**Twin-arm take-out robot for injection moulding machines**

**Who needs it**
- Moulders who still lift parts and runners out of medium presses by hand.
- They want a five-servo robot on top of the press: one arm takes the part and turns it through 90°, the other takes the runner.

**Volume and cost**
- 500 a year; a middle-priced product.

**Work**
- Part arm: 6 kg, tool included, lifted at up to 1.5 g and moved along the press at 1 g.
- Runner arm: 0.5 kg, held by a 6 mm sprue.
- Travel across the press: at least 1,250 mm, at 1.6 m/s.
- Travel along the press: at least 320 mm for each arm; the part tool's face reaches 540 mm beyond the platen's edge.
- Vertical travel: at least 800 mm for each arm, at 1.8 m/s.
- Turning the part: at least 8 N m either way.

**Fit**
- Stands on four M16 studs on the fixed platen, 192 mm apart across the press and 54 mm along it. The platen's edge is 80 mm from the pattern's centre.
- At most 1,450 mm above the platen, because of cranes.
- Raised, the bare tool mounts clear the platen's top by 100 mm.
- At most 330 kg.

**Supply and surroundings**
- Single-phase 220 V, 2.8 kW at most; air at 0.5 to 0.7 MPa.
- Moulding hall with oil mist and dust, inside the press's fence, in continuous shifts.

**Safety**
- Arms must not drop when power fails.
- The press must not close on an arm, even if the robot's controller fails.
- Stop functions to ISO 13849-1, performance level d.

**Maker**
- An automation builder with machining, sheet metal, welding, painting and assembly, and suppliers for castings, forgings, profiles, plastics, gears, heat treatment and electronics.

# The design

**What the loads come to**

Lifting 6 kg at 1.5 g puts 6 × 9.81 × 2.5 = 147 N on the tool, so I take 150 N. Moving it along the press at 1 g gives 60 N sideways. I estimate 90 kg for everything that crosses the press, plus 6.5 kg of payload. With both arms right out, their overhang gives about 330 N m at the crosswise beam's root, and about half as much again when both start to lift at 1.5 g.

**A travelling bridge with its controls on board**

A pedestal carries a beam across the press. A carriage on it carries a shorter crosswise beam, on which both arms run.

The controls could stand in a fixed cabinet, but five servo leads would then flex over the whole traverse, and the cabinet would need floor space. I put them on the carriage. Only mains, signals and air cross in the long cable chain. The housing sits behind the arms, so its weight offsets part of their overhang.

**Getting 800 mm of stroke under a crane**

A single-stage arm must still be held by its upper guide block when it is down. That block's top is 718 mm above the platen, so 800 mm of stroke puts the arm's top at 1,518 mm, over the limit. Two telescopic stages share the stroke instead. They give 900 mm on the part arm and 950 mm on the runner arm, with the top at 1,315 mm.

A belt moves the first stage. A second belt loops round two rollers on that stage and is clamped to the carriage on one run and to the second stage on the other, which doubles the travel.

**Pedestal and traverse**

The beam is a 180 × 100 mm steel hollow section with a 12.5 mm wall. A solid bar of that size would weigh 238 kg; this weighs about 80 kg. Milling the rail seats leaves 10.2 mm for the M5 rail screws. A 6 mm wall would leave 3.7 mm, under five turns of thread.

With the carriage at the far end, about 1.5 kN m tips the robot over the foot's edge. Two studs 218 mm from that edge hold it with some 3.5 kN each, which is little for M16.

The rails are 124 mm apart. The 330 N m overhang puts 330 / 0.124 / 2 = 1.3 kN on each loaded block, against a rating of 27 kN.

A 750 W servo with a 5:1 reducer drives a 36-tooth pulley, 180 mm a turn. At 3,000 rpm that is 1.8 m/s. Its 2.4 N m gives about 390 N, or 4 m/s². The belt is fixed to the beam and the drive rides along it. Thirteen clamped teeth hold 13 × 3.5 × 25 = 1,140 N, so the drive is limited to 1,050 N.

**Two arms on one rack**

Two 20 mm belts with 23 mm idlers, and a gap between them, would need more than the crosswise beam's 46 mm width. One rack serves both carriages, each with its own pinion, 400 W servo and 5:1 reducer. The pinion's radius is 18 mm, so the drive gives about 330 N. The part carriage, 30 kg loaded, needs 294 N for 1 g.

The tooth load is then about 350 N, within the reducer's 500 N radial rating. The motor's 990 N peak would exceed that rating, so the drive limits it to 460 N, a tooth load of 460 / cos 20° = 490 N.

The beam is a two-chamber aluminium extrusion. The 330 N m overhang stresses its root to about 5 MPa. It is bolted to a cast-iron bracket. One dowel enters a round hole and the other a level slot, so the spread in dowel pitch can't stop assembly.

**Lifting, and not dropping**

I estimate 4.5 kg for the part arm's first stage and 10.5 kg for the second with its load. The second counts double at the belt: (4.5 + 2 × 10.5) × 9.81 = 250 N at rest, and about 590 N at 1.5 g. A 400 W servo with a 10:1 reducer and a 25-tooth pulley gives 600 N rated and 700 N at its limit. At 4,800 rpm the tool moves at 2 m/s. The spring brake holds 1.5 × 10 / 0.0199 = 754 N, three times the loaded arm.

The loop belt carries about 260 N, against 12 × 3.5 × 12 = 504 N in its clamps.

**Turning the part, gripping the runner**

A 44 mm air piston moves a rack along a pinion of 16.5 mm radius. At 0.49 MPa it gives 745 N on its full face and 646 N on the rod side. After a sixth for friction that is 10.2 N m lifting the tool and 8.9 N m the other way. An iron saddle behind the rack takes the teeth's thrust, so the piston and its bush carry no side load.

The runner gripper has a 20 mm piston whose cross pin swings two toothed jaws. I expect 40 N a jaw on a 6 mm sprue.

**How 500 a year shapes the pieces**

- Pedestal: laser-cut plate, welded, then milled where it mates.
- Crosswise beam and arm stages: extruded hollow sections, of which the second stages also carry the tool's hoses; seats and holes are machined.
- Crosswise bracket: sand-cast iron with 1° draft and 2 mm of stock on milled faces.
- Carriage covers, housing front and display box: vacuum-formed ABS with 3° draft. Injection tools this large don't suit 500 sets.
- Trays, boxes, hood and chassis: laser-cut, bent or rolled sheet, mostly with clinch nuts.
- Carriage plates, shelves and the loop belts' anchors: milled aluminium. The anchors serve both arms, turned over.
- Pistons, bushes and axles: turned.

Guides, belts, servos, reducers, cable chains, valves and control gear are bought, except for the relay board, which is made to our own layout.

**Lines and safety wiring**

The long chain lies in a tray behind the beam. Two chains run along the crosswise beam and one up each arm. Tool hoses go down inside the second stages.

The signal that lets the press close is wired, not programmed: both arms up, or the carriage outside the press.

**Assembly and service**

The beam is bolted to the pedestal, then come rails, carriage and traverse belt. The crosswise beam follows, then the runner carriage, the part carriage and the end cap. Arms are built on the bench and lowered in from above, and their carriages get their covers. Wrist, gripper, controls, chains and the remaining covers come last. The traverse drive stands on two screwed feet and lifts out whole.

**Check against the brief**

- Height: met, 1,315 mm. Mass: met, under 300 kg.
- Platen: met; the foot ends 3 mm inside the edge.
- Across the press: met, 1,400 mm at 1.8 m/s.
- Along the press: met, 360 mm each, though the arms can't pass one another. While the runner arm is down, the controller keeps it out of the last 40 mm toward the traverse beam, which leaves 360 - 40 = 320 mm. Reach: met, 603 mm.
- Vertical: met, 900 and 950 mm at 2 m/s.
- Raised clearance: met, 119 mm at the worst angle of the turning tool plate.
- Turning torque: to be tested. The 8.9 N m at the weaker side rests on my allowance for friction.
- 6 kg at 1.5 g upward and 1 g along the press, arm raised: to be tested. Lifting takes 590 N of 700 N, and the move along the press 294 N of 330 N rated and 460 N at the drive's limit, before friction and the motors' own inertia.
- 1 g along the press, arm down: missed. At full stroke I expect 1 mm of give for each 14 N, so 60 N would bend the arm by over 4 mm. The controller holds it to a quarter of that there, 15 N and about 1 mm. To meet the target, both stages and their guides must be stiffened, by an amount still to be worked out, and the extra mass will load the lift and also the drive along the press, which has only 330 - 294 = 36 N to spare at its rated force.
- Runner grip: to be tested.
- Power: to be tested. Rated motor outputs and the 24 V supply add up to 2.5 kW before losses, but the axes don't all work at full load together.
- Arms held without power: met, 754 N against 250 N.
- Oil mist, dust and continuous shifts: to be tested. The guide blocks have wipers. A fan that drew air out of the housing would pull mist in through every gap, so it blows inward through an oil-mist filter on its cowl, and the gaps leak only outward. Whether the drives stay cool behind that filter, with the braking resistor hot just below the intake, has to be tested.
- Press interlock: open. Each arm's "up" switch senses only the first stage, so if a loop belt broke, the second stage could fall and still count as up. The second stages need switches of their own, wired into the same signal.
- Performance level d: not shown yet. It has to be worked out for each stop function from the circuit's structure, failure rates and diagnostics, then validated.
- Cost: not costed.

Weak spots remain:

- While the arm lifts at 1.5 g, the wrist holds a 6 kg load only if its centre is within 745 × 0.0165 / 150 = 0.082 m of the pivot. How far out the buyer's loads reach is still to be asked; beyond 0.082 m, the wrist needs a larger piston.
- The traverse has no mechanical brake. At full speed it carries about 155 J, and its small buffers take only a slow overrun. A safe stop from full speed is missed. Shock absorbers for that energy and the motor's push must replace the buffers, on stops that bear the force. Over a stroke of 50 mm the motor's 1,050 N adds 53 J, so each stop would bear at least (155 + 53) / 0.05 = 4.2 kN. The absorbers, their stops and the new end positions are still to be worked out; the travel has 1,400 - 1,250 = 150 mm to spare for their stroke.
- The idlers' hollow axles have little margin. The arms hang on some of them, so they are of quenched and tempered 42CrMo4, which yields at about 900 MPa; plain C45 yields at about 340. Their fatigue strength is still to be worked out.

The model that follows has neither the stiffer arm stages, nor the traverse's shock absorbers and their stops, nor the second stages' switches. All must be made, and the axles' fatigue strength and the performance level worked out, before release.

design.py (build123d, millimetres) builds the pieces and their assembly, and ends with product, the parts list, where each made piece names the folder of its shop programs. Its other words: bodies: what moves as one, the first standing still; joins: how the copies of a body hold; joints: a tree, each at 0 in the pose drawn; stops: copies that meet at the end of a range; loops: pins that close a linkage; couples: gears, screws, belts and cables; cables: drawn only; order: each copy with the way it comes from, and how far; show: about six seconds of the product at work; stands: false if it is held, hung or bolted down; mounted: what a wall, door or bench holds; slings: cloth or cord fast to two bodies; edge: stands at a table's edge; yearly: how many are made in a year; spec: the ratings, loads, sizes and flows of such a product; drives: what moves each axis; tools: tool points with their payload. Part 1 of 5:

FILE: design.py
"""Five-servo, twin-arm take-out robot for injection moulding machines."""

import contextlib
import functools
import math
from collections import defaultdict

from build123d import *


# x runs along the traverse (axis Z), y along the crosswise beam (axes X1, X2), z up (axes Y1, Y2).
# On an arm carriage, v is measured from the arm's centre line, away from the other arm.
PRODUCT, RUNNER = -1, 1
ARM_Y = {PRODUCT: -323, RUNNER: -243}
TRAVERSE_RANGE = (-160, 1240)
KICK_RANGE = (-310, 50)
ARM_STROKE = {PRODUCT: 900, RUNNER: 950}  # at the tool; each of the two stages gives half
FLIP = 90

# Threads: pitch, clearance hole, head, counterbore, key of a cap screw, key of a button or countersunk screw
THREAD = {3: (0.5, 3.4, 5.5, 6.5, 2.5, 2), 4: (0.7, 4.5, 7, 8, 3, 2.5), 5: (0.8, 5.5, 8.5, 9.5, 4, 3), 6: (1, 6.6, 10, 11, 5, 4),
          8: (1.25, 9, 13, 14.5, 6, 5), 10: (1.5, 11, 16, 17.5, 8, 6), 12: (1.75, 13.5, 18, 20, 10, 8)}
CAP, BUTTON, SUNK = "ISO4762", "ISO7380", "ISO10642"
SEAT, BEARING_FIT, BUSH_FIT = 0.02, 0.01, 0.06  # play of a pilot; interference of a bearing's outer ring, and of a bush
RUN = 0.05  # running clearance, taken off the shaft
BUSH_CLOSES = 0.03  # by so much the bore of a pressed bush shrinks
CLINCH_HOLE, CLINCH_HIGH = 5.4, 2  # a self-clinching nut M4
LEAD, SEAL_LEAD = 0.5, 1  # lead-in chamfers; those that an O-ring passes
SEAM, RIM_GAIN = 0.4, 0.27  # a formed shell: the gap at its trimmed rim, and how much thicker its wall comes out there
FACING = 1.5  # milled off a weldment where it mates

# Profile rails: rail width and height, hole pitch, screw, counterbore depth; block width, length, height over the rail's foot, gap under it, hole pitch along and across, screw, thread depth
GUIDE = {20: dict(w=20, h=17.5, pitch=60, screw=5, sink=8.5, bw=44, bl=77.5, bh=30, gap=4.6, span=36, holes=32, bscrew=5, deep=6),  # HGH20CA
         15: dict(w=15, h=12.5, pitch=60, screw=4, sink=5.3, bw=34, bl=57, bh=24, gap=4.5, span=26, holes=26, bscrew=4, deep=6),  # EG15
         12: dict(w=12, h=8, pitch=50, screw=3, sink=4.5, bw=27, bl=45, bh=13, gap=3, span=20, holes=20, bscrew=3, deep=3.5)}  # MGN12H; only every second hole is used and drawn

# Servo frames 60 and 80, and the output ends of their planetary reducers. Those that carry a belt are of sizes 70 and 90, whose bearings take its pull
FRAME = {60: dict(pilot=50, circle=70, shaft=14, screw=5, adapter=17, key=5), 80: dict(pilot=70, circle=90, shaft=19, screw=6, adapter=18, key=6)}
REDUCER = {"Traverse": dict(case=90, nose=68, circle=80, screw=6, out=22, key=6, collar=10, wheel=28, radial=2800),
           "Kick": dict(case=60, nose=40, circle=52, screw=5, out=14, key=5, collar=11, wheel=24, radial=500),
           "Lift": dict(case=70, nose=52, circle=62, screw=5, out=16, key=5, collar=11, wheel=24, radial=1700)}
RATIO = {"Traverse": 5, "Kick": 5, "Lift": 10}
SERVO = {"Traverse": (80, 90, 100), "Kick": (60, 71, 90), "Lift": (60, 114, 114)}  # frame, length of the reducer and of the motor
MOTOR_FLANGE, CASE_L = 8, 40
SHAFT_WASHER = (28, 4)

# AT5 belts (ISO 17396) are drawn on their pitch line, with teeth only in the end clamps
BELT_PITCH, BELT_T, PITCH_LINE = 5, 1.5, 0.6
TOOTH_TIP, TOOTH_HIGH, TOOTH_FLANK = 2.5, 1.2, 25
Z_TEETH, Y_TEETH = 36, 25
Z_PULLEY_R, Y_PULLEY_R = (n * BELT_PITCH / 2 / math.pi for n in (Z_TEETH, Y_TEETH))
Z_BELT_W, Y_BELT_W, LOOP_BELT_W = 25, 20, 12
# A tooth bears 3.5 N a mm of width: 13 hold 1,140 N on the traverse and 910 N on a lift, 12 hold 500 N on a loop.
GROOVE_W, GROOVE_SIDE, GROOVE_FLANK = 2.6, 3, 30  # the clamps' tooth grooves have the flanks of a 60 degree cutter

# Idlers: tread, width, bearing, screw, and the web between the two bearings
# High-flex AT5 needs 50 on its back and 18 on its teeth; the loop rollers run on the teeth.
BEARING = {"6201": (12, 32, 10, 18.4), "6900": (10, 22, 6, 13.8)}  # bore, outside, width, inner ring
IDLER = {"Traverse": (60, 29, "6201", 8, 2), "Lift": (50, 23, "6900", 6, 11), "Loop": (30, 15, "6900", 6, 2)}
IDLER_LIP, IDLER_FLANGE, IDLER_GAP, AXLE_SPIGOT = 2, 1.2, 1.5, 2
AXLE_FLOAT = 0.1  # the screw clamps the axle, not the bearings
AXLE_COLLAR = {"6201": 16, "6900": 13}

# Pedestal
FOOT_L, FOOT_W, FOOT_T = 244, 154, 15 - FACING
FOOT_BOLTS, FOOT_HOLE = [(x, y) for x in (-96, 96) for y in (-27, 27)], 18  # M16 studs of the platen, with 26 round each for a spanner
PED_W, PED_T, WEB_T = 146, 20, 8
TOP_X, TOP_W, TOP_T = (-137, 785), 164, 20 - FACING
BEAM_Z = 300
BEAM_SEAT = BEAM_Z + FACING
PED_TOP = BEAM_SEAT - TOP_T
PED_SIDE = [(-110, FOOT_T), (120, FOOT_T), (189, 77, 15), (732, 227, 10), (778, PED_TOP), (-110, PED_TOP), (-80, 180, 60)]
FRONT_WEB = [(64, FOOT_T), (64, 90), (200, 90), (724, 235), (758, PED_TOP - 4)]
REAR_WEB_X = -66
NOSE_WINDOW = (70, 26)
BEAM_BOLTS = [(x, y) for x in (-20, 230, 480, 700) for y in (-33, 33)]
BEAM_DOWELS, BEAM_DOWEL_D = [(30, 0), (650, 0)], 10
BEAM_SLOT = (14, BEAM_DOWEL_D + 2 * SEAT)  # in the beam, a round hole places it and a slot along it keeps it from turning

# Traverse beam
BEAM_X, BEAM_W, BEAM_H, BEAM_WALL, BEAM_R = (-305, 1380), 180, 100, 12.5, 18.75  # hot-finished hollow section EN 10210, with concentric corners
BEAM_TOP = BEAM_Z + BEAM_H
CAP_T, HOME_T, HOME_TOP = 5, 10, 444
Z_RAIL_Y, Z_RAIL_X, Z_RAIL_Z = 62, (-290, 1330), BEAM_TOP - 2.3
RAIL_RUNOUT, RAIL_PLAY = 11, 0.5  # the near rail lies against the shoulder of its seat, and the far one is set to it
Z_RAIL_HOLES = [Z_RAIL_X[0] + 30 + GUIDE[20]["pitch"] * k for k in range(27)]
Z_BELT_Y, Z_BELT_Z = 7, 406
STOP_X, STOP_L, STOP_W, STOP_H, STOP_FOOT, STOP_POST = 1342, 40, 22, 50, 16, 13
STOP_Y, STOP_HOLES = -Z_RAIL_Y, (19, 31)
BUFFER_D, BUFFER_L, BUFFER_Z = 16, {"Buffer": 15, "Long buffer": 25}, 434
CLAMP_L, CLAMP_W, CLAMP_T, CLAMP_TOP, TENSION_Z = 66, 50, 7, 424, 417
CLAMP_X, CLAMP_TAKE_UP, CLAMP_LOCK_Y = (-269, 1346), 8, (-19.5, 19.5)
CLAMP_POST_H = 40  # lower than the stop beside it, so that the housing passes over
CLAMP_HOLES = [(x, y) for x in (-25, 25) for y in CLAMP_LOCK_Y]
ZONE_X, ZONE_Y, ZONE_BAR, ZONE_SCREWS = (500, 1220), -30, (12, 8), (530, 860, 1190)  # marks where the arms are outside the press
TRAY_X, TRAY_Y, TRAY_Z, TRAY_T = (-50, 1335), 228, 272, 3
TRAY_SCREWS, TRAY_SCREW_Z = [-20 + 220 * k for k in range(7)], 327
INLET_X, INLET_Y, INLET_Z, INLET_T = (-205, -60), 190, 310, 4
# Three sizes of socket, so that no plug fits another's: place, hole, screw pitch
SOCKET = {"Pendant socket": ((-186, 128), 20, 24), "Press socket": ((-138, 124), 34, 36), "Mains inlet": ((-88, 128), 26, 29)}
BACKSHELL = 40
INLET_SCREWS = [(-185, 368), (-80, 368)]
REGULATOR_AT = (-133, 168)
INLET_EARTH, BEAM_EARTH = (-76, 182), (-10, 356)
FLAG_X, FLAG_Z, FLAG_W, FLAG_T, FLAG_SCREW_Z = (-243, 1167), 411, 24, 3, (360, 374)  # home, and overtravel at the far end

# Traverse carriage
DECK_X, DECK_W, DECK_Z = (-128, 75), 200, (Z_RAIL_Z + GUIDE[20]["bh"], 442)
Z_BLOCKS = [(x, y) for x in (-85, 35) for y in (-Z_RAIL_Y, Z_RAIL_Y)]
Z_DRIVE_X, Z_DRIVE_Z, Z_DRIVE_Y = -12, 492, 31
Z_IDLER_R = IDLER["Traverse"][0] / 2
Z_IDLER_DX, Z_IDLER_Z = Z_IDLER_R + 4, Z_BELT_Z + 2 * BELT_T + Z_IDLER_R
MOUNT_Y, MOUNT_TOP, MOUNT_EAR, MOUNT_W, MOUNT_FOOT = (23, 36), 542, 12, 104, (148, 12)
MOUNT_SCREWS = [(Z_DRIVE_X + x, sum(MOUNT_Y) / 2) for x in (-63, 63)]
DECK_WINDOW = (146, -9.5)
DECK_SWITCH_X, ZONE_SWITCH_X = -88, -40
BRACKET_Y, BRACKET_WALL, GUSSET_Y, BRACKET_DRAFT, BRACKET_STOCK = (-77, 73), 18, (-29, -15), 1, 2
BRACKET_SIDE = [(-125, DECK_Z[1]), (99, DECK_Z[1]), (54, 614, 14), (-125, 661)]
BRACKET_SHOULDER = 590
BRACKET_FEET, BRACKET_FOOT_T = [(-110, 52, -60, -22), (-110, -70, 44, 72)], 12
BRACKET_SCREWS = [(-84, -47), (-25, -47), (35, -47), (-84, 58)]
SPOT_FACE_D, SPOT_FACE_DEEP, SPOT_BOSS_D = 22, 0.5, 20  # the screws' heads bear on spot faces, for which cast bosses give the stock
SPOT_FACE_Z = DECK_Z[1] + BRACKET_FOOT_T - SPOT_FACE_DEEP
BRACKET_DOWELS, BRACKET_DOWEL_D = [(-109, 10), (0, -47)], 8
GUSSET_HOLES = [(-33, 522), (-27, 504), (54, 524)]

# Crosswise beam
CROSS_X, CROSS_Y, CROSS_Z = (-162, -117), (-741, 73), (451, 571)
CROSS_MID = sum(CROSS_Z) / 2
CROSS_STOCK = 1  # milled off under the rails and the bracket; what stays between the rails is their shoulder
CROSS_WALLS = (6, 9, 10, 8)  # rear, front, top and bottom, middle
CROSS_SCREWS = [(y, z) for y in (-55, 52) for z in (483, 539)]
CROSS_DOWELS, CROSS_DOWEL_D, CROSS_DOWEL_DEEP = [(-55, CROSS_MID), (52, CROSS_MID)], 6, 10  # ISO 2338 m6
CROSS_SLOT = (8, CROSS_DOWEL_D + 2 * SEAT)  # in the bracket, a round hole places the beam and a level slot keeps it from tilting
X_RAIL_Z, X_RAIL_Y = (CROSS_MID - 44, CROSS_MID + 44), (-738, -80)
X_RAIL_HOLES = [-722 + GUIDE[15]["pitch"] * k for k in range(11)]
END_CAP_T, END_CAP_X = 5, -97
END_CAP_SCREWS = [(-124, z) for z in (CROSS_Z[0] + 5, CROSS_MID, CROSS_Z[1] - 5)]
STOP_PIN_AT, STOP_PIN_D, STOP_PIN_L = (-106, 497), 19, 28
MODULE, PINION_TEETH, BACKLASH = 1.5, 24, 0.1
RACK_SIZE, RACK_Y = 20, (-648, -160)
RACK_HOLES = [-620 + 72 * k for k in range(7)]
RACK_PITCH_X, RACK_SCREW_X = CROSS_X[0] + MODULE, CROSS_X[0] + 12
PINION_R = MODULE * PINION_TEETH / 2
PINION_X = RACK_PITCH_X - PINION_R
X_TRAY_X, X_TRAY_Y, X_TRAY_Z, X_TRAY_FLANGE_END = -244, (-732, 140), 465, -75
X_TRAY_SCREWS, X_TRAY_SCREW_Z = (-700, -500, -300, -100), 486

# Control housing
HOUSING_Y, HOUSING_W, HOUSING_Z = 100, 264, 443
HOUSING_EAVE, HOUSING_CROWN, HOUSING_R = 812, 844, 24
SEAM_X, HOOD_T, SHELL_T, DRAFT = 108, 1.5, 2, 3
HOOD_BACK, CROWN_R, CROWN_SLOPE = [(-158, 713), (-78, 800)], 280, 24
HOOD_NOTCH = [(93, HOUSING_Z), (51, 610, 12), (HOOD_BACK[0][0], 675)]
HOOD_SCREWS = [(-90, 560), (80, 560), (80, 470)]
NOSE_PROFILE = [(152, HOUSING_Z), (183, 530), (172, 690), (130, HOUSING_CROWN)]  # chin, crease, brow, top
NOSE_R, NOSE_EDGE = 60, 13
PANEL_W, PANEL_Z, PANEL_RISE, PANEL_SWEEP, PANEL_EDGE, PANEL_FOOT = 196, (470, 786, 808), 17, 750, 7, 4
NOSE_SCREW_Y, NOSE_SCREW_Z = 107, 459
SHELL_TAB_Z, SHELL_TAB_L = 778, 23  # two tabs in the hood hold the top of the front
BACK_Z, BACK_SCREWS = 655, [(10, 615), (52, 615)]
COWL_X, COWL_W, COWL_Z = -222, 176, (660, 756)
FAN, FAN_HOLES = 80, 71.5
FAN_FILTER = (84, 12, 2)  # width, depth, and what lies under the heads of the fan's screws
CHASSIS_T, CHASSIS_X, CHASSIS_Y, CHASSIS_TOP, CHASSIS_GAP = 4, (-122, 120), 80, 765, 2
CHASSIS_SCREWS = [(-107, 88), (-75, 88), (45, 88), (69, 72)]
CHAIN_WINDOW, REAR_WINDOW = (38, 184), (135, 490)
ENTRY_PITCH, ENTRY_LINES = 10, (6, 5, 7, 7) * 2  # for each carriage: air, bus and two motor cables
CHASSIS_EARTH, HOOD_EARTH = [(195, 530), (205, 552)], (205, 645)
EARTH_LUG = (12, 2, 2.5)  # reach of the barrel, thickness with the serrated washer, height of the wire
DRIVE_X, DRIVE_Z = [-89 + 50 * k for k in range(5)], 670
GEAR_PLATE_X, GEAR_PLATE_Y, GEAR_PLATE_TOP, GEAR_WING = (-90, 102), -4, 785, (144, 640, 760)
BOARD_AT, BOARD_SIZE, BOARD_T, BOARD_HOLES = (-18, 608), (136, 100), 1.6, [(x, y) for x in (-63, 0, 63) for y in (-45, 45)]
BOARD_PLUGS = {"press": (-38, -33), "pendant": (2, -33), "product": (31, -33), "runner": (52, -33), "supply": (-58, -19), "zone": (-22, -19), "brake 1": (10, -19), "brake 2": (44, -19),
               "safety": (-42, 33), "controller": (0, 33), "fan": (45, 33)}
# Bought gear: width, length, depth, distance between its two fixing screws
UNIT = {"Servo drive": (40, 150, 130, 162), "Motion controller": (110, 90, 36, 102), "Contactor": (45, 72, 62, 84), "Circuit breaker": (36, 78, 62, 90),
        "Safety relay": (45, 96, 85, 108),
        "Power supply": (30, 150, 97, 162), "Mains filter": (44, 70, 34, 82), "Braking resistor": (26, 120, 15, 132),
        "Valve island": (62, 76, 46, 88), "Gripper valve": (24, 44, 46, 56), "Input module": (24, 44, 46, 56), "Vacuum generator": (18, 52, 30, 64), "Filter regulator": (38, 40, 85, 52)}
LUG_T = 4
# Cable bushes: length and width of the hole, thickness of the wall
BUSH = {"Window": (92, 46, CHASSIS_T), "Riser": (58, 28, CHASSIS_T), "Lead": (46, 20, 3), "Lift lead": (22, 16, 3), "Island": (56, 14, 3),
        "Hanger": (86, 20, 2), "Arm": (22, 22, 4), "Front": (17, 17, 4), "Hose": (16, 16, 3.5)}

# Arm carriages
PLATE_X = (CROSS_X[1] + GUIDE[15]["bh"], CROSS_X[1] + GUIDE[15]["bh"] + 12)
PLATE_Z, PLATE_IN, PLATE_STEP = (448, 721), -38, (574, 618)
PLATE_OUT = {PRODUCT: (96, 143), RUNNER: (110, 143)}
X_BLOCK_V, Y_BLOCK_Z = (-2, 66), (CROSS_MID, 690)
LIFT_V, LIFT_Z, LIFT_X = 101, 660, -50
LIFT_HOLE = REDUCER["Lift"]["case"] + 2
HEAD_X, HEAD_V, HEAD_HALF, HEAD_PAD = -40, (40, 126, 140), 52, (-62, 142, 30)
HEAD_SCREWS = [(v, LIFT_Z + way * z) for v, z in ((48, 44), (117, 43)) for way in (-1, 1)]
Y_BELT_V = 34
Y_BELT_X = HEAD_X + IDLER_GAP + IDLER["Lift"][1] / 2
Y_IDLER_R = IDLER["Lift"][0] / 2
Y_IDLER_V, Y_IDLER_DZ = Y_BELT_V + 2 * BELT_T + Y_IDLER_R, Y_IDLER_R + 4
SHELF_X, SHELF_W, SHELF_Z, KICK_Z = -244, 72, (597, 613), 607
SHELF_SCREWS, VALVE_X = [(v, sum(SHELF_Z) / 2) for v in (-26, 26)], -227
BUMPER_V, BUMPER_L, BUMPER_SCREWS = {PRODUCT: 62, RUNNER: 99}, 38, (21, 31)
SWITCH, SWITCH_HOLES = (28, 17), (4.5, 10)
X_SWITCH_AT, Y_SWITCH_AT = (66, 527), (-91, 32)
X_TARGETS = [(y, X_SWITCH_AT[1]) for y in (-716, -110)]  # flat steel screw heads, 1 from the kick switches
PAD_Z = (470, 700)  # rubber pads between the two carriages
COVER_X, COVER_V, COVER_T, COVER_EDGE, COVER_NOTCH = 4, 22, 2, 15, 44
TAB_L, TAB_W, TAB_T, TAB_HOLES = 22, 16, 2, (14, 14)
COVER_SCREW_Z, COVER_TAB_V = 638, 66
BOX_X, BOX_V, BOX_Z, BOX_T, BOX_R = -262, (43, 155), (722, 842), 3, 10
BOX_APRON, BOX_SCREWS = 617, [(50, 640), (50, 690), (133, 627), (133, 703)]
ISLAND_AT, HOSE_SLOT, LEAD_SLOT = (-181, 82), (-153, 88), (-235, 64)
KICK_LEAD_AT = (-243, 790)
POST_V, POST_Z, POST_T, POST_WINDOW_Z = (36, 110), (700, 800), 3, 739

# Arms
STAGE_X, STAGE_W, STAGE_Z, STAGE_VOID = (PLATE_X[1] + GUIDE[15]["bh"], PLATE_X[1] + GUIDE[15]["bh"] + 25), 42, (406, 1305), (7, 12)
STAGE_MID, STAGE_V = sum(STAGE_X) / 2, 6  # the first stage and both its guides lie beside the arm's centre line, which leaves room for the loop
STAGE_IN, STAGE_OUT = STAGE_V - STAGE_W / 2, STAGE_V + STAGE_W / 2
Y_RAIL_Z = (440, 1210)
Y_RAIL_HOLES = [Y_RAIL_Z[0] + 25 + GUIDE[15]["pitch"] * k for k in range(13)]
MINI_BLOCK_Z, MINI_RAIL_Z, MINI_BLOCK_GRIP = (460, 590), (420, 1100), 17  # the grip of the blocks' screws keeps their tips off the floor of the threads
MINI_RAIL_HOLES = [MINI_RAIL_Z[0] + 15 + GUIDE[12]["pitch"] * k for k in range(14)]
ROLLER_Z, LOOP_TAKE_UP = (510, 1200), 6  # the lower roller tensions the loop; the upper one carries the load
ANCHOR_Z, ANCHOR_L, ANCHOR_X, ANCHOR_HOLE_X, TENSION_AT = (440, 1265), 66, -8, -51.5, (-26.5, 27.5)
ANCHOR_STEP, ANCHOR_BACK = 21, -60.5  # clears the second stage; lies 2.5 from the lift switch
ANCHOR_TAKE_UP, ANCHOR_SLOTS = 6, (-22, 22)
ANCHOR_CLAMP = [(Y_BELT_X + x, z) for x in (-15, 15) for z in (-24, 0, 24)]
ARM_STOP_Z, ARM_STOP_X, ARM_STOP_W = (1214, 1238), -87, 30
STOP_SPACER = (ARM_STROKE[RUNNER] - ARM_STROKE[PRODUCT]) / 2  # ends the product arm's shorter stroke before its chain is taut
TOP_PLATE_T, TOP_PLATE_LIP, TOP_SCREW_AT = 10, 4, (-39, 14)
OVERRUN = 12  # free room above a second stage: its buffer touches after 3
SLIDER_X, SLIDER_Z = STAGE_X[1] + GUIDE[12]["bh"], (358, STAGE_Z[1] + TOP_PLATE_T - TOP_PLATE_LIP - OVERRUN)
SLIDER = {PRODUCT: (7, 40), RUNNER: (9, 28)}  # front face, width
SLIDER_WALLS = (5, 4, 3.5)  # back, front, sides
LOOP_V = STAGE_IN - IDLER_GAP - IDLER["Loop"][1] / 2
LOOP_R = IDLER["Loop"][0] / 2 + PITCH_LINE
LOOP_FRONT = STAGE_MID + IDLER["Loop"][0] / 2
LOOP_BACK = LOOP_FRONT - 2 * LOOP_R
JAW_V, JAW_L, JAW_T, JAW_SCREW, JAW_HEEL = (-38, -18), 61, 8, (-34, 20), -30.5
JAW_PINCH = 0.2  # the anchors' heels are so much lower than the belt's back is thick
FIXED_JAW_Z, MOVING_JAW_Z = 650, 1137
FOOT_SCREWS = [(v, z) for v in (-6.5, 6.5) for z in (368, 386)]
UPRIGHT_T, UPRIGHT_TOP = 14, STAGE_Z[0] - OVERRUN
ARM_SLOTS, RUNNER_SLOTS, RUNNER_FRONT_SLOT = ((901, 40, 18), (550, 40, 18)), ((1272, 42, 15), (391, 26, 15)), (438, 24, 12)  # height, length, width
ARM_HOLES = {PRODUCT: [(-6.5, 368), (6.5, 368), (8, 1290)], RUNNER: [(0, 368)]}  # in the front wall
HOSE_IN_Z, HOSE_OUT_Z, COUPLING_Z = {PRODUCT: 1048, RUNNER: 1132}, 385, 466
COUPLING_X, COUPLING_W, COUPLING_T, COUPLING_IN_Z = 54, 68, 4, 504
COUPLINGS = [(40, v) for v in (-24, -8, 8, 24)]  # grip, vacuum, vacuum, grip
COUPLING_SCREWS = [(v, COUPLING_Z - 22) for v in (-9, 9)]

# Chain brackets and display box; y is measured from the arm's centre line
HANGER_X, HANGER_T = {PRODUCT: 60, RUNNER: 62}, {PRODUCT: 2, RUNNER: 3}
HANGER_POSTS = {PRODUCT: [(y, z) for y in (-10, 10) for z in (972, 1142)], RUNNER: [(-4, 1104), (-4, 1160)]}
POST_D = 12
HANGER_Y, HANGER_Z, HANGER_STEP, HANGER_FLANGE = (-121, 70), (953, 1197), -48, 15
RUNNER_HANGER_V, RUNNER_HANGER_Z = (-12, 14, 36, 88), (1092, 1171, 1247)  # it passes the deck all along the kick
DISPLAY_Y, DISPLAY_W, DISPLAY_T, DISPLAY_EDGE = 13, 119, 2, 9
DISPLAY_PROFILE = [(86, 953), (98, 1038), (114, 1072), (114, 1126), (88, 1162)]
GAUGE_Y, GAUGE_Z, BLANK_Z, GAUGE_D = (-20, 20), 1013, 976, 25
EJECTOR_Y, EJECTOR_Z = (-15, 41), 1098

# Cable chains: width, height, outer radius, then along the run: bend centre, fixed end, moving end
CHAIN = {"Traverse": (56, 25, 83.5, 695, 40, 55), "Product kick": (64, 40, 149, -644, -588, -474), "Runner kick": (32, 20, 59, -375, -243, -208),
         "Product lift": (55, 30, 93, 1170, 699, 1060), "Runner lift": (40, 16, 57.5, 1247, 755, 1190)}
INNER_ENDS = [("Product kick", 1), ("Product lift", 0)]  # the ends that are screwed by their inner wall
CHAIN_WALL, CHAIN_SCREW, CHAIN_SPACER = 2, 12, 12
Z_CHAIN_Y, X_CHAIN_X = 186, {PRODUCT: -204, RUNNER: -224}
Y_CHAIN_V = {PRODUCT: 89, RUNNER: 65}

# Wrist, about the axis of its cylinder
WRIST_X, WRIST_W, WRIST_D, WRIST_TOP = -12, 54, 52, 350
BORE, BORE_FLOOR, ROD_D, BUSH_D, BUSH_L = 44, 280, 16, 22, 36  # 745 N at 0.49 MPa on the stroke that lifts the tool, 646 N back
WRIST_TEETH = 22
WRIST_R = MODULE * WRIST_TEETH / 2
PIVOT_Y, PIVOT_Z, PIVOT_D = -(WRIST_R + ROD_D / 2 - MODULE), 160, 10
WRIST_SIDE = [(26, WRIST_TOP), (26, 230, 20), (-4, 143, 12), (-40, 143, 15), (-40, 178, 9), (-26, 186, 9), (-26, WRIST_TOP)]
FORK_W, FORK_TOP = 37, 235
ROD_Z, ROD_SEAL_Z = 128, 249  # at the end of the flip a whole tooth still lies below the pinion's axis
SADDLE_W, SADDLE_Z, SADDLE_LIP, SADDLE_SCREW_Z, SADDLE_T = 16, (152, 174), 5, (248, 268), 12  # backs the rack opposite the pinion
BUMPER_RING = (22, 30, 4)  # one on each face of the piston ends its stroke
PISTON_Z, PISTON_SEAL_Z, PISTON_GAP = (BORE_FLOOR + BUMPER_RING[2], 289, 305), 300.5, 0.25  # boss, head and top; the head stands clear of the bore
PISTON_SPIGOT, PISTON_SCREW_Z, GUIDE_BAND = 2, 298, (41, 291, 5.6)  # the band's bore, lower edge and width
PLUG_D, PLUG_H, PLUG_SEAL_Z, PORT_Z = BORE + 2, 15, 345, (283.5, 338.5)  # the upper port opens into the plug's wider seat, where no seal rubs
FLANGE = (64, 60)
FLANGE_SCREWS = [(x, y) for x in (-21, 21) for y in (-20, 20)]
ROD_SPIGOT, SPIGOT_SEAL = (12, 3.5), 2  # diameter and height; the gap in which a 2.5 ring shuts the screw's hole
ROD_TOP = PISTON_Z[0] - PISTON_SPIGOT
PISTON_MAGNET = (BUMPER_RING[1] + 0.1, 40, 4)
SENSOR_AT, SENSOR, SENSOR_SCREW, SENSOR_SUNK = (-1, 297), (14, 60, 4), -23, 2.5
RECESS_DEEP = 1.5
TOOL_W, TOOL_Z, TOOL_T, TOOL_BACK = 64, (129, 201), 8, 19
TOOL_HOLES = [(x, z) for x in (-25, 25) for z in (140, 157, 174, 191)] + [(0, z) for z in (140, 157, 174)] + [(x, 183) for x in (-12, 12)]
LUG_X, LUG_BACK, DRIVE_PIN_R, DRIVE_PIN_D = (9, 18), 24, 10, 5

# Runner gripper, about its own axis
GRIPPER_X, GRIPPER_W, GRIPPER_Z = -3, 30, (195, 334)
GRIP_BORE, GRIP_FLOOR, GRIP_ROD, GRIP_SLOT = 20, 278, 10, (14.4, 243)
GRIP_BUSH, GRIP_FLANGE, GRIP_SEAL_Z = (14, 32), (18, 2), 260
GRIP_PLUG_D, GRIP_SEAT_Z, GRIP_PORT_Z, GRIP_PLUG_Z, GRIP_PIN_Z = GRIP_BORE + 2, 304, (281, 307), 310, 325
GRIP_STOP = (10, 4)  # a nose on the plug stops the piston while its seal is in the bore and its pin in the jaws' slots
JAW_PIVOT, JAW_OPEN, JAW_W, JAW_REACH, JAW_EAR = (9.5, 207), 14, 14, 44, 3.2
# The cross pin rises in a slanted slot in each jaw's tail. On a 6 mm sprue a jaw presses with 40 N, friction taken off,
# and the piston stops 5.6 short of where it stands when the jaws shut on nothing.
JAW_PIN, JAW_TRAVEL, JAW_SLOT = 10, 12, 3.2  # the pin's height over the pivots when open
COLLAR_Z, COLLAR_V, COLLAR_SCREW_V, COLLAR_SLIT = 338, 38, 24, 5.4

EAST, WEST, NORTH, SOUTH, UP, DOWN = (Vector(w) for w in ((1, 0, 0), (-1, 0, 0), (0, 1, 0), (0, -1, 0), (0, 0, 1), (0, 0, -1)))
CUT, KEEP = Mode.SUBTRACT, Mode.INTERSECT


# Features

def outline(corners):
    """A sketch through corners (u, v), or (u, v, radius) where the corner is rounded."""
    with BuildSketch() as sketch:
        Polygon(*[c[:2] for c in corners], align=None)
        for u, v, radius in (c for c in corners if len(c) > 2 and c[2]):
            fillet(sketch.vertices().sort_by_distance((u, v, 0))[0], radius)
    return sketch.sketch


def rect(u0, u1, v0, v1, radius=0):
    return [(u0, v0, radius), (u1, v0, radius), (u1, v1, radius), (u0, v1, radius)]


def oblong(u, v, length, width, angle=0):
    with BuildSketch() as sketch:
        with Locations((u, v)):
            SlotOverall(length, width, rotation=angle)
    return sketch.sketch


def disc(u, v, d):
    with BuildSketch() as sketch:
        with Locations((u, v)):
            Circle(d / 2)
    return sketch.sketch


def folded(path, t, radius):
    """The corners of a sheet's section, from its middle line; radius is the inner one, or a list with one for each bend."""
    points = [Vector(*p) for p in path]
    ways = [(b - a).normalized() for a, b in zip(points, points[1:])]
    radii = [0, *(radius if isinstance(radius, list) else [radius] * (len(path) - 2)), 0]
    left, right = [], []
    for p, a, b, r in zip(points, [ways[0], *ways], [*ways, ways[-1]], radii):
        across = UP.cross(a + b) * (t / 2 / (1 + a.dot(b)))
        inner = a.cross(b).Z > 0
        left.append(((p + across).X, (p + across).Y, r and r + t * (not inner)))
        right.append(((p - across).X, (p - across).Y, r and r + t * inner))
    return left + right[::-1]


def pad(axis, lo, hi, section, mode=Mode.ADD):
    """Extrudes a section from lo to hi along "x" (drawn in y, z), "y" (in x, z) or "z" (in x, y)."""
    lo, hi = sorted((lo, hi))
    plane = {"x": Plane.YZ.offset(lo), "y": Plane.XZ.offset(-hi), "z": Plane.XY.offset(lo)}[axis]
    extrude(plane * (outline(section) if isinstance(section, list) else section), hi - lo, dir=plane.z_dir, mode=mode)


def block(x0, x1, y0, y1, z0, z1, mode=Mode.ADD):
    pad("z", z0, z1, rect(x0, x1, y0, y1), mode)


def turned(profile):
    """A solid of revolution about z from (diameter, z) corners."""
    face = Face(Wire.make_polygon([(d / 2, 0, z) for d, z in profile]))
    return Solid.revolve(face, 360, Axis.Z)


def facing(point, way, across=None):
    """A place whose z axis points along way."""
    return Plane(point, x_dir=across, z_dir=way).location


def sink(spots, way, profile):
    """Cuts a hole of (diameter, depth) steps at each spot."""
    tool = turned([(0, 0), *profile, *([(0, profile[-1][1])] if profile[-1][0] else [])])
    add([tool.moved(facing(spot, way)) for spot in spots], mode=CUT)


def drilled(d, spots, way, depth):
    sink(spots, way, [(d, 0), (d, depth)])


def tight(d):
    """The reamed hole that holds a dowel."""
    return d - (0.03 if d > 6 else 0.02)


def clinch_holes(rows, thickness):
    """Each row gives the spots that the nuts stand on, and the way that they stand out."""
    for spots, out in rows:
        drilled(CLINCH_HOLE, spots, -out, thickness)


def tapped(size, spots, way, depth, through=False):
    """A blind thread is drilled three pitches deeper, and ends in the drill's point."""
    pitch = THREAD[size][0]
    core, floor = round(size - pitch, 1), depth + 3 * pitch
    sink(spots, way, [(size, 0), (size, depth)] + ([] if through else [(core, depth), (core, floor), (0, floor + 0.3 * core)]))


def reamed(d, spots, way, depth):
    """A blind dowel hole, with room under the pin."""
    sink(spots, way, [(d, 0), (d, depth + 1), (0, depth + 1 + 0.3 * (d - 0.2))])


def clearance(size, spots, way, depth, counterbore=0, countersunk=False):
    _, hole, _, wide, _, _ = THREAD[size]
    cone = 2.24 * size + 0.1
    mouth = [(wide, 0), (wide, counterbore), (hole, counterbore)] if counterbore else [(cone, 0), (hole, (cone - hole) / 2)] if countersunk else [(hole, 0)]
    sink(spots, way, [*mouth, (hole, depth)])


def square(u, v, pitch, across=None):
    return [(u + a * pitch / 2, v + b * (across or pitch) / 2) for a in (-1, 1) for b in (-1, 1)]


def on_circle(u, v, circle):
    return square(u, v, circle / math.sqrt(2))


def at_x(x, spots):
    return [(x, u, v) for u, v in spots]


def at_y(y, spots):
    return [(u, y, v) for u, v in spots]


def at_z(z, spots):
    return [(u, v, z) for u, v in spots]


def polar(r, angle):
    return r * math.cos(angle), r * math.sin(angle)


def gear(teeth):
    """Involute teeth of 20 degrees; the first tooth lies on x."""
    pitch = MODULE * teeth / 2
    base, root, tip = pitch * math.cos(math.radians(20)), pitch - 1.25 * MODULE, pitch + MODULE
    involute = lambda r: math.tan(a := math.acos(min(base / r, 1))) - a
    half = lambda r: (MODULE * math.pi / 2 - BACKLASH) / (2 * pitch) + involute(pitch) - involute(r)
    with BuildSketch() as sketch:
        with BuildLine():
            for middle in (2 * math.pi * k / teeth for k in range(teeth)):
                Line(polar(root, middle - half(root)), polar(base, middle - half(base)))
                ThreePointArc(*[polar(r, middle - half(r)) for r in (base, pitch, tip)])
                ThreePointArc(polar(tip, middle - half(tip)), polar(tip, middle), polar(tip, middle + half(tip)))
                ThreePointArc(*[polar(r, middle + half(r)) for r in (tip, pitch, base)])
                Polyline(polar(base, middle + half(base)), polar(root, middle + half(root)), polar(root, middle + 2 * math.pi / teeth - half(root)))
        make_face()
    return sketch.sketch


def rack_gap(along):
    """One gap of a rack, as (along, height over the pitch line)."""
    half, slope = (MODULE * math.pi / 2 + BACKLASH) / 2, math.tan(math.radians(20))
    return [(along + way * (half + h * slope), h) for way, h in ((-1, 1.2 * MODULE), (-1, -1.25 * MODULE), (1, -1.25 * MODULE), (1, 1.2 * MODULE))]


def groove_places(length):
    count = length // BELT_PITCH
    return [(k - (count - 1) / 2) * BELT_PITCH for k in range(count)]


def tooth_grooves(face, length, wide):
    """Cuts a clamp's grooves into a plane whose x runs along the belt; wide is the length of their floors."""
    flare = 2 * TOOTH_HIGH * math.tan(math.radians(GROOVE_FLANK))
    for u in groove_places(length):
        extrude(face * oblong(u, 0, wide + flare, GROOVE_W + flare, 90), -TOOTH_HIGH, taper=GROOVE_FLANK, mode=CUT)


def band(u, v0, v1, radius):
    """The area that a belt or chain of that radius encloses between two centres."""
    return oblong(u, (v0 + v1) / 2, abs(v1 - v0) + 2 * radius, 2 * radius, 90)


# Pedestal and traverse beam

def make_foot():
    with BuildPart() as part:
        pad("z", 0, FOOT_T, rect(-FOOT_L / 2, FOOT_L / 2, -FOOT_W / 2, FOOT_W / 2, 3))
        drilled(FOOT_HOLE, at_z(FOOT_T, FOOT_BOLTS), DOWN, FOOT_T)
    return part.part


def make_pedestal_side():
    with BuildPart() as part:
        pad("y", -PED_T / 2, PED_T / 2, PED_SIDE)
    return part.part


WEB_HALF = PED_W / 2 - PED_T


def make_front_web():
    a, b = (Vector(x, 0, z) for x, z in FRONT_WEB[-2:])
    nose = Plane(a + (b - a) * 0.62, x_dir=NORTH, z_dir=(b - a).cross(NORTH))
    with BuildPart() as part:
        pad("y", -WEB_HALF, WEB_HALF, folded(FRONT_WEB, WEB_T, 12))
        extrude(nose * oblong(0, 0, *NOSE_WINDOW), WEB_T, both=True, mode=CUT)
    return part.part


def make_rear_web():
    with BuildPart() as part:
        block(REAR_WEB_X, REAR_WEB_X + WEB_T, -WEB_HALF, WEB_HALF, FOOT_T, PED_TOP)
    return part.part


def make_pedestal_top():
    with BuildPart() as part:
        pad("z", PED_TOP, BEAM_SEAT, rect(*TOP_X, -TOP_W / 2, TOP_W / 2, 3))
        tapped(12, at_z(BEAM_SEAT, BEAM_BOLTS), DOWN, TOP_T, through=True)
        drilled(tight(BEAM_DOWEL_D), at_z(BEAM_SEAT, BEAM_DOWELS), DOWN, TOP_T)
    return part.part


BEAM_SECTION = rect(-BEAM_W / 2, BEAM_W / 2, BEAM_Z, BEAM_TOP, BEAM_R)
STOP_SCREWS = [(STOP_X + x, STOP_Y) for x in STOP_HOLES]
FLAG_SCREWS = [(x, z) for x in FLAG_X for z in FLAG_SCREW_Z]
CLAMP_LOCKS = [(x, Z_BELT_Y + y) for x in CLAMP_X for y in CLAMP_LOCK_Y]
RAIL_SHOULDERS = [way * (Z_RAIL_Y - GUIDE[20]["w"] / 2 - play) for way, play in ((-1, 0), (1, RAIL_PLAY))]
RAIL_SEAT_X, PEDESTAL_SEAT_X = (Z_RAIL_X[0] - RAIL_RUNOUT, Z_RAIL_X[1] + RAIL_RUNOUT), (TOP_X[0] - 3, TOP_X[1] + 3)


def make_traverse_beam():
    half = BEAM_W / 2
    with BuildPart() as part:
        pad("x", *BEAM_X, BEAM_SECTION)
        pad("x", *BEAM_X, rect(BEAM_WALL - half, half - BEAM_WALL, BEAM_Z + BEAM_WALL, BEAM_TOP - BEAM_WALL, BEAM_R - BEAM_WALL), CUT)
        block(*PEDESTAL_SEAT_X, -half, half, BEAM_Z, BEAM_SEAT, CUT)
        for shoulder in RAIL_SHOULDERS:
            pad("z", Z_RAIL_Z, BEAM_TOP, rect(*RAIL_SEAT_X, *sorted((shoulder, math.copysign(half + 10, shoulder))), 10), CUT)
            tapped(5, [(x, math.copysign(Z_RAIL_Y, shoulder), Z_RAIL_Z) for x in Z_RAIL_HOLES], DOWN, BEAM_WALL, through=True)
        tapped(6, at_z(BEAM_TOP, STOP_SCREWS), DOWN, BEAM_WALL, through=True)
        tapped(5, at_z(BEAM_TOP, CLAMP_LOCKS + [(x, ZONE_Y) for x in ZONE_SCREWS]), DOWN, BEAM_WALL, through=True)
        drilled(22, at_z(BEAM_TOP, BEAM_BOLTS), DOWN, BEAM_WALL)  # lets the key reach the pedestal's screws
        clearance(12, at_z(BEAM_Z, BEAM_BOLTS), UP, BEAM_WALL)
        drilled(BEAM_DOWEL_D + SEAT, at_z(BEAM_Z, BEAM_DOWELS[:1]), UP, BEAM_WALL)
        pad("z", BEAM_Z, BEAM_Z + BEAM_WALL, oblong(*BEAM_DOWELS[1], *BEAM_SLOT), CUT)
        tapped(6, at_y(half, [(x, TRAY_SCREW_Z) for x in TRAY_SCREWS] + INLET_SCREWS), SOUTH, BEAM_WALL, through=True)
        tapped(4, at_y(half, [*FLAG_SCREWS, BEAM_EARTH]), SOUTH, BEAM_WALL, through=True)
    return part.part


def make_beam_cap():
    with BuildPart() as part:
        pad("x", BEAM_X[1], BEAM_X[1] + CAP_T, BEAM_SECTION)
    return part.part


def make_home_plate():
    """Closes the home end of the beam, and rises to carry the buffer and the belt's anchor."""
    half, face = BEAM_W / 2, BEAM_X[0]
    with BuildPart() as part:
        pad("x", face - HOME_T, face, [(-half, BEAM_Z, BEAM_R), (half, BEAM_Z, BEAM_R), (half, BEAM_TOP, BEAM_R), (30, BEAM_TOP, 6), (20, HOME_TOP, 8), (-76, HOME_TOP, 8), (-half, BEAM_TOP)])
        tapped(6, [(face, STOP_Y, BUFFER_Z)], WEST, HOME_T, through=True)
        clearance(6, [(face, Z_BELT_Y, TENSION_Z)], WEST, HOME_T)
    return part.part


def make_stop_bracket():
    """Carries the far buffer."""
    with BuildPart() as part:
        pad("y", -STOP_W / 2, STOP_W / 2, [(0, 0), (STOP_L, 0), (STOP_L, STOP_FOOT, 4), (STOP_POST, STOP_FOOT, 5.5), (STOP_POST, STOP_H, 6), (0, STOP_H, 2)])
        clearance(6, [(x, 0, STOP_H) for x in STOP_HOLES], DOWN, STOP_H, STOP_H - STOP_FOOT + 6.5)
        tapped(6, [(0, 0, BUFFER_Z - BEAM_TOP)], EAST, STOP_POST + 1, through=True)
    return part.part


CLAMP_FACE = Plane.XY.offset(Z_BELT_Z - BEAM_TOP)
CLAMP_Z = (Z_BELT_Z + BELT_T - BEAM_TOP, Z_BELT_Z + BELT_T + CLAMP_T - BEAM_TOP)


def clamp_plate(bottom, top):
    """It slides on two slots while the belt is tensioned, and is then screwed down."""
    pad("z", bottom, top, rect(-CLAMP_L / 2, CLAMP_L / 2, -CLAMP_W / 2, CLAMP_W / 2, 2))
    for y in CLAMP_LOCK_Y:
        pad("z", bottom, top, oblong(0, y, THREAD[5][1] + CLAMP_TAKE_UP, THREAD[5][1]), CUT)


def make_clamp_base():
    top = CLAMP_FACE.origin.Z
    with BuildPart() as part:
        clamp_plate(0, top)
        tooth_grooves(CLAMP_FACE, CLAMP_L, Z_BELT_W + GROOVE_SIDE)
        tapped(5, at_z(top, CLAMP_HOLES), DOWN, top, through=True)
    return part.part


def make_clamp_block():
    """Clamps the belt's home end, which a screw draws tight; it is low where the idler comes near."""
    with BuildPart() as part:
        clamp_plate(*CLAMP_Z)
        pad("z", CLAMP_Z[1], CLAMP_TOP - BEAM_TOP, rect(0, CLAMP_L / 2, -STOP_W / 2, STOP_W / 2, 2))
        clearance(5, at_z(CLAMP_Z[1], CLAMP_HOLES), DOWN, CLAMP_T)
        tapped(6, [(CLAMP_L / 2, 0, TENSION_Z - BEAM_TOP)], WEST, 22)
    return part.part


def make_belt_bracket():
    """Clamps the belt's far end; its post keeps the carriage on the rails if the buffer is lost."""
    post = STOP_X - CLAMP_X[1]
    with BuildPart() as part:
        clamp_plate(*CLAMP_Z)
        pad("z", CLAMP_Z[1], CLAMP_TOP - BEAM_TOP, rect(post, CLAMP_L / 2, -STOP_W / 2, STOP_W / 2, 2))
        pad("z", CLAMP_Z[1], CLAMP_POST_H, rect(post, post + STOP_POST, -STOP_W / 2, STOP_W / 2, 2))
        clearance(5, at_z(CLAMP_Z[1], CLAMP_HOLES), DOWN, CLAMP_T)
    return part.part


def make_zone_bar():
    wide, high = ZONE_BAR
    with BuildPart() as part:
        block(*ZONE_X, ZONE_Y - wide / 2, ZONE_Y + wide / 2, BEAM_TOP, BEAM_TOP + high)
        clearance(5, [(x, ZONE_Y, BEAM_TOP + high) for x in ZONE_SCREWS], DOWN, high, 5)
    return part.part


def chain_screws(name, end):
    """Where the two screws of a chain's end lie: (along the run, across it)."""
    width, _, _, bend, *ends = CHAIN[name]
    along = ends[end] + math.copysign(CHAIN_SCREW, bend - ends[end])
    return [(along, way * min(10, width / 2 - 8)) for way in (-1, 1)]


TRAY_NUTS = [([(x, Z_CHAIN_Y + y, TRAY_Z) for x, y in chain_screws("Traverse", 0)], DOWN)]


def make_traverse_tray():
    t, y0, floor = TRAY_T, BEAM_W / 2, TRAY_Z + TRAY_T / 2
    with BuildPart() as part:
        pad("x", *TRAY_X, folded([(y0 + t / 2, TRAY_SCREW_Z + 12), (y0 + t / 2, floor), (TRAY_Y - t / 2, floor), (TRAY_Y - t / 2, TRAY_Z + 20)], t, t))
        clearance(6, [(x, y0, TRAY_SCREW_Z) for x in TRAY_SCREWS], NORTH, t)
        clinch_holes(TRAY_NUTS, t)
    return part.part


def lugs(unit, u, v, turn=False):
    reach = UNIT[unit][3] / 2
    return [(u + way * reach * turn, v + way * reach * (not turn)) for way in (-1, 1)]


SOCKET_SCREWS = [p for spot, _, pitch in SOCKET.values() for p in square(*spot, pitch)]


def make_inlet_bracket():
    """Carries the sockets for mains, press and pendant, and the air set."""
    t, y0 = INLET_T, BEAM_W / 2
    with BuildPart() as part:
        pad("x", *INLET_X, folded([(y0 + t / 2, INLET_SCREWS[0][1] + 12), (y0 + t / 2, INLET_Z + t / 2), (INLET_Y, INLET_Z + t / 2)], t, t))
        clearance(6, at_y(y0, INLET_SCREWS), NORTH, t)
        for spot, hole, _ in SOCKET.values():
            drilled(hole, [(*spot, INLET_Z)], UP, t)
        drilled(16, at_z(INLET_Z, [REGULATOR_AT]), UP, t)
        tapped(4, at_z(INLET_Z, SOCKET_SCREWS + lugs("Filter regulator", *REGULATOR_AT, True) + [INLET_EARTH]), UP, t, through=True)
    return part.part


def make_home_flag():
    y0, t = BEAM_W / 2, FLAG_T
    with BuildPart() as part:
        pad("x", -FLAG_W / 2, FLAG_W / 2, folded([(y0 + t / 2, FLAG_SCREW_Z[0] - 8), (y0 + t / 2, FLAG_Z - t / 2), (DECK_W / 2 + SWITCH[1] + 2, FLAG_Z - t / 2)], t, t))
        clearance(4, [(0, y0, z) for z in FLAG_SCREW_Z], NORTH, t)
    return part.part


# Traverse carriage

Z_IDLERS = [(Z_DRIVE_X + way * Z_IDLER_DX, Z_IDLER_Z) for way in (-1, 1)]
Z_BLOCK_SCREWS = [p for x, y in Z_BLOCKS for p in square(x, y, GUIDE[20]["span"], GUIDE[20]["holes"])]
DECK_SWITCH_SCREWS = [(DECK_SWITCH_X + way * SWITCH_HOLES[1] / 2, DECK_Z[1] - 1 - SWITCH_HOLES[0]) for way in (-1, 1)]
ZONE_SWITCH_SCREWS = [(ZONE_SWITCH_X + SWITCH_HOLES[0], ZONE_Y + way * SWITCH_HOLES[1] / 2) for way in (-1, 1)]
DECK_T = DECK_Z[1] - DECK_Z[0]
MOUNT_TONGUE = (Z_IDLERS[0][0] - MOUNT_EAR, Z_IDLERS[1][0] + MOUNT_EAR)

def make_deck():
    with BuildPart() as part:
        pad("z", *DECK_Z, rect(*DECK_X, -DECK_W / 2, DECK_W / 2, 4))
        x0, x1, y0, y1 = Z_DRIVE_X - DECK_WINDOW[0] / 2, Z_DRIVE_X + DECK_WINDOW[0] / 2, DECK_WINDOW[1], MOUNT_Y[0]
        a, b, y2 = MOUNT_TONGUE[0] - 3.5, MOUNT_TONGUE[1] + 3.5, MOUNT_Y[1] + 2
        pad("z", *DECK_Z, [(x, y, 2) for x, y in ((x0, y1), (x0, y0), (x1, y0), (x1, y1), (b, y1), (b, y2), (a, y2), (a, y1))], CUT)  # the belt and its idlers pass here
        clearance(5, at_z(DECK_Z[1], Z_BLOCK_SCREWS), DOWN, DECK_T, 5.3)
        tapped(10, at_z(DECK_Z[1], BRACKET_SCREWS), DOWN, DECK_T, through=True)
        tapped(3, at_z(DECK_Z[0], ZONE_SWITCH_SCREWS), UP, 9)
        drilled(tight(BRACKET_DOWEL_D), at_z(DECK_Z[1], BRACKET_DOWELS), DOWN, DECK_T)
        tapped(6, at_z(DECK_Z[1], CHASSIS_SCREWS + MOUNT_SCREWS), DOWN, DECK_T, through=True)
        tapped(3, at_y(DECK_W / 2, DECK_SWITCH_SCREWS), SOUTH, 9)
    return part.part


def bracket_casting():
    """A wall for the crosswise beam, braced by a gusset, on two feet; stock stands on the two faces that are milled, and on the screws' seats."""
    x0, z0, lean, stock = CROSS_X[1], DECK_Z[1], math.tan(math.radians(BRACKET_DRAFT)), BRACKET_STOCK
    high = BRACKET_SIDE[-1][1] - z0
    back = x0 - high * lean - stock

    def plan(z):
        d = (z - z0) * lean
        x1, end = x0 + BRACKET_WALL - d, BRACKET_SIDE[1][0] + 20 - d
        return Plane.XY.offset(z) * outline([(back + d, BRACKET_Y[0] + d, 1.5), (x1, BRACKET_Y[0] + d, 4), (x1, GUSSET_Y[0] + d, 8), (end, GUSSET_Y[0] + d), (end, GUSSET_Y[1] - d),
                                             (x1, GUSSET_Y[1] - d, 3), (x1, BRACKET_Y[1] - d, 4), (back + d, BRACKET_Y[1] - d, 1.5)])

    (a, _), (b, _), *rest = BRACKET_SIDE
    with BuildPart() as part:
        loft([plan(z0 - stock), plan(z0 + high)], ruled=True)
        pad("y", *BRACKET_Y, [(a, z0 - stock), (b, z0 - stock), (b, z0 + 3), *rest], KEEP)
        pad("x", a, b, [(BRACKET_Y[0] - 5, BRACKET_SHOULDER), (GUSSET_Y[0] - 12, BRACKET_SHOULDER, 10), (GUSSET_Y[0] - 8, z0 + high), (BRACKET_Y[0] - 5, z0 + high)], CUT)
        for foot in BRACKET_FEET:
            extrude(Plane.XY.offset(z0 - stock) * outline(rect(*foot, 6)), stock + BRACKET_FOOT_T, dir=UP, taper=2 * BRACKET_DRAFT)
        level = z0 + BRACKET_FOOT_T
        rising = [e for f in part.faces() if f.bounding_box().max.Z > level + 1 for e in f.edges()]
        fillet([e for e in rising if abs(e.bounding_box().min.Z - level) + e.bounding_box().size.Z < 0.01], 2.5)
        for spot in BRACKET_SCREWS:
            extrude(Plane.XY.offset(level) * disc(*spot, SPOT_BOSS_D), stock, dir=UP, taper=2 * BRACKET_DRAFT)
    return part.part


def make_cross_bracket():
    face, bottom = CROSS_X[1], DECK_Z[1]
    with BuildPart() as part:
        add(bracket_casting())
        block(face - 20, face, -100, 100, bottom, 700, CUT)
        block(face - 20, 120, -100, 100, bottom - 10, bottom, CUT)
        clearance(10, at_z(bottom, BRACKET_SCREWS), UP, BRACKET_FOOT_T)
        drilled(SPOT_FACE_D, at_z(SPOT_FACE_Z, BRACKET_SCREWS), UP, SPOT_FACE_DEEP + BRACKET_STOCK)
        reamed(BRACKET_DOWEL_D + SEAT, at_z(bottom, BRACKET_DOWELS), UP, 12)
        tapped(8, at_x(face, CROSS_SCREWS), EAST, BRACKET_WALL, through=True)
        reamed(CROSS_DOWEL_D + SEAT, at_x(face, CROSS_DOWELS[:1]), EAST, CROSS_DOWEL_DEEP)
        pad("x", face, face + CROSS_DOWEL_DEEP, oblong(*CROSS_DOWELS[1], *CROSS_SLOT), CUT)
        tapped(5, at_x(face, BACK_SCREWS), EAST, BRACKET_WALL, through=True)
        tapped(4, at_y(GUSSET_Y[0], GUSSET_HOLES), NORTH, GUSSET_Y[1] - GUSSET_Y[0], through=True)
    return part.part


def reducer_seat(axis, centre, way, recess, wall):
    """Cuts the seat of a reducer that is pushed in along way at centre."""
    r, plane = REDUCER[axis], Plane(centre, z_dir=way)
    sink([centre], way, [(r["case"] + 1, 0), (r["case"] + 1, recess), (r["nose"], recess), (r["nose"], recess + wall)])
    clearance(r["screw"], [plane.from_local_coords((u, v, recess + wall)) for u, v in on_circle(0, 0, r["circle"])], -way, wall, countersunk=True)


def axle_seat(kind, spots, way, depth, through=False):
    _, _, bearing, screw, _ = IDLER[kind]
    drilled(AXLE_COLLAR[bearing], spots, way, AXLE_SPIGOT)
    tapped(screw, spots, way, depth, through)


GEAR_PLATE_SCREWS = [(Z_DRIVE_X + x, sum(MOUNT_Y) / 2) for x in (-42, 42)]


def make_traverse_mount():
    """It stands on two feet that are screwed from above, and lifts out with the whole drive."""
    deck, (long, high) = DECK_Z[1], MOUNT_FOOT
    half = [(Z_IDLER_DX + MOUNT_EAR, Z_IDLER_Z - MOUNT_EAR, 9), (Z_IDLER_DX + MOUNT_EAR, deck, 3.2), (long / 2, deck, 0), (long / 2, deck + high, 2), (MOUNT_W / 2, deck + high, 3.2), (MOUNT_W / 2, MOUNT_TOP, 4)]
    with BuildPart() as part:
        pad("y", *MOUNT_Y, [(Z_DRIVE_X + way * x, z, r) for way in (1, -1) for x, z, r in half[::way]])
        reducer_seat("Traverse", (Z_DRIVE_X, MOUNT_Y[1], Z_DRIVE_Z), SOUTH, MOUNT_Y[1] - Z_DRIVE_Y, Z_DRIVE_Y - MOUNT_Y[0])
        axle_seat("Traverse", at_y(MOUNT_Y[0], Z_IDLERS), NORTH, MOUNT_Y[1] - MOUNT_Y[0], through=True)
        clearance(6, at_z(deck, MOUNT_SCREWS), UP, high)
        tapped(5, at_z(MOUNT_TOP, GEAR_PLATE_SCREWS), DOWN, 12)
    return part.part


def roller_profile(kind):
    tread, width, bearing, _, web = IDLER[kind]
    _, seat, wide, _ = BEARING[bearing]
    seat, rim, shoulder = seat - BEARING_FIT, tread + 2 * IDLER_LIP, seat - 3
    return [(seat + 2 * LEAD, 0), (rim, 0), (rim, IDLER_FLANGE), (tread, IDLER_FLANGE), (tread, width - IDLER_FLANGE), (rim, width - IDLER_FLANGE), (rim, width),
            (seat + 2 * LEAD, width), (seat, width - LEAD), (seat, wide + web), (shoulder, wide + web), (shoulder, wide), (seat, wide), (seat, LEAD)]


def axle_length(kind):
    _, _, bearing, _, web = IDLER[kind]
    return IDLER_GAP + 2 * BEARING[bearing][2] + web + AXLE_FLOAT


def axle_profile(kind):
    _, _, bearing, screw, _ = IDLER[kind]
    bore, collar, top, hole = BEARING[bearing][0] - BEARING_FIT, AXLE_COLLAR[bearing] - RUN, axle_length(kind), screw + 0.4
    return [(hole, -AXLE_SPIGOT), (collar - 2 * LEAD, -AXLE_SPIGOT), (collar, LEAD - AXLE_SPIGOT), (collar, IDLER_GAP), (bore, IDLER_GAP), (bore, top - LEAD), (bore - 2 * LEAD, top), (hole, top)]


def revolved(profile):
    with BuildPart() as part:
        add(turned(profile))
    return part.part


def make_traverse_idler():
    return revolved(roller_profile("Traverse"))


def make_lift_idler():
    return revolved(roller_profile("Lift"))


def make_loop_idler():
    return revolved(roller_profile("Loop"))


def make_traverse_axle():
    return revolved(axle_profile("Traverse"))


def make_lift_axle():
    return revolved(axle_profile("Lift"))


def make_loop_axle():
    return revolved(axle_profile("Loop"))


def make_shaft_washer():
    d, t = SHAFT_WASHER
    with BuildPart() as part:
        add(turned([(0, 0), (d, 0), (d, t - LEAD), (d - 2 * LEAD, t), (0, t)]))
        clearance(6, [(0, 0, t)], DOWN, t, countersunk=True)
    return part.part


def keyed_bore(axis):
    """The bore for a reducer's shaft, with its DIN 6885 keyway."""
    f, length = REDUCER[axis], REDUCER[axis]["wheel"]
    sink([(0, 0, 0)], UP, [(f["out"] + 2 * LEAD, 0), (f["out"], LEAD), (f["out"], length - LEAD), (f["out"] + 2 * LEAD, length)])
    block(0, f["out"] / 2 + f["key"] / 2 - 0.2, -f["key"] / 2, f["key"] / 2, 0, length, CUT)


def make_kick_pinion():
    with BuildPart() as part:
        pad("z", 0, REDUCER["Kick"]["wheel"], gear(PINION_TEETH))
        keyed_bore("Kick")
    return part.part


# Crosswise beam

def cross_cavities():
    rear, front, top, web = CROSS_WALLS
    x0, x1 = CROSS_X[0] + rear, CROSS_X[1] - front
    return [rect(x0, x1, CROSS_Z[0] + top, CROSS_MID - web / 2 - 2, 4), rect(x0, x1, CROSS_MID + web / 2 + 2, CROSS_Z[1] - top, 4)]


CROSS_LAND = CROSS_X[1] + CROSS_STOCK
CROSS_SECTION = rect(CROSS_X[0], CROSS_LAND, *CROSS_Z, 1)
X_SHOULDERS = (X_RAIL_Z[0] + GUIDE[15]["w"] / 2, X_RAIL_Z[1] - GUIDE[15]["w"] / 2 - RAIL_PLAY)


def make_cross_beam():
    rear, front, top, _ = CROSS_WALLS
    with BuildPart() as part:
        pad("y", *CROSS_Y, CROSS_SECTION)
        for cavity in cross_cavities():
            pad("y", *CROSS_Y, cavity, CUT)
        for seat in (rect(*CROSS_Y, CROSS_Z[0], X_SHOULDERS[0]), rect(*CROSS_Y, X_SHOULDERS[1], CROSS_Z[1]), rect(X_RAIL_Y[1], CROSS_Y[1], *CROSS_Z)):
            pad("x", CROSS_X[1], CROSS_LAND, seat, CUT)
        tapped(4, [(CROSS_X[1], y, z) for y in X_RAIL_HOLES for z in X_RAIL_Z], WEST, front + 1, through=True)
        tapped(5, [(RACK_SCREW_X, y, CROSS_Z[1]) for y in RACK_HOLES], DOWN, top + 2, through=True)
        tapped(5, [(CROSS_X[0], y, X_TRAY_SCREW_Z) for y in X_TRAY_SCREWS], EAST, rear, through=True)
        tapped(5, at_x(CROSS_LAND, X_TARGETS), WEST, front + CROSS_STOCK, through=True)
        tapped(5, at_y(CROSS_Y[0], END_CAP_SCREWS), NORTH, 13)
        drilled(THREAD[8][3], at_x(CROSS_X[0], CROSS_SCREWS), EAST, rear)  # the heads pass here, and bear on the front wall
        clearance(8, at_x(CROSS_X[1], CROSS_SCREWS), WEST, front)
        reamed(tight(CROSS_DOWEL_D), at_x(CROSS_X[1], CROSS_DOWELS), WEST, CROSS_DOWEL_DEEP)
    return part.part
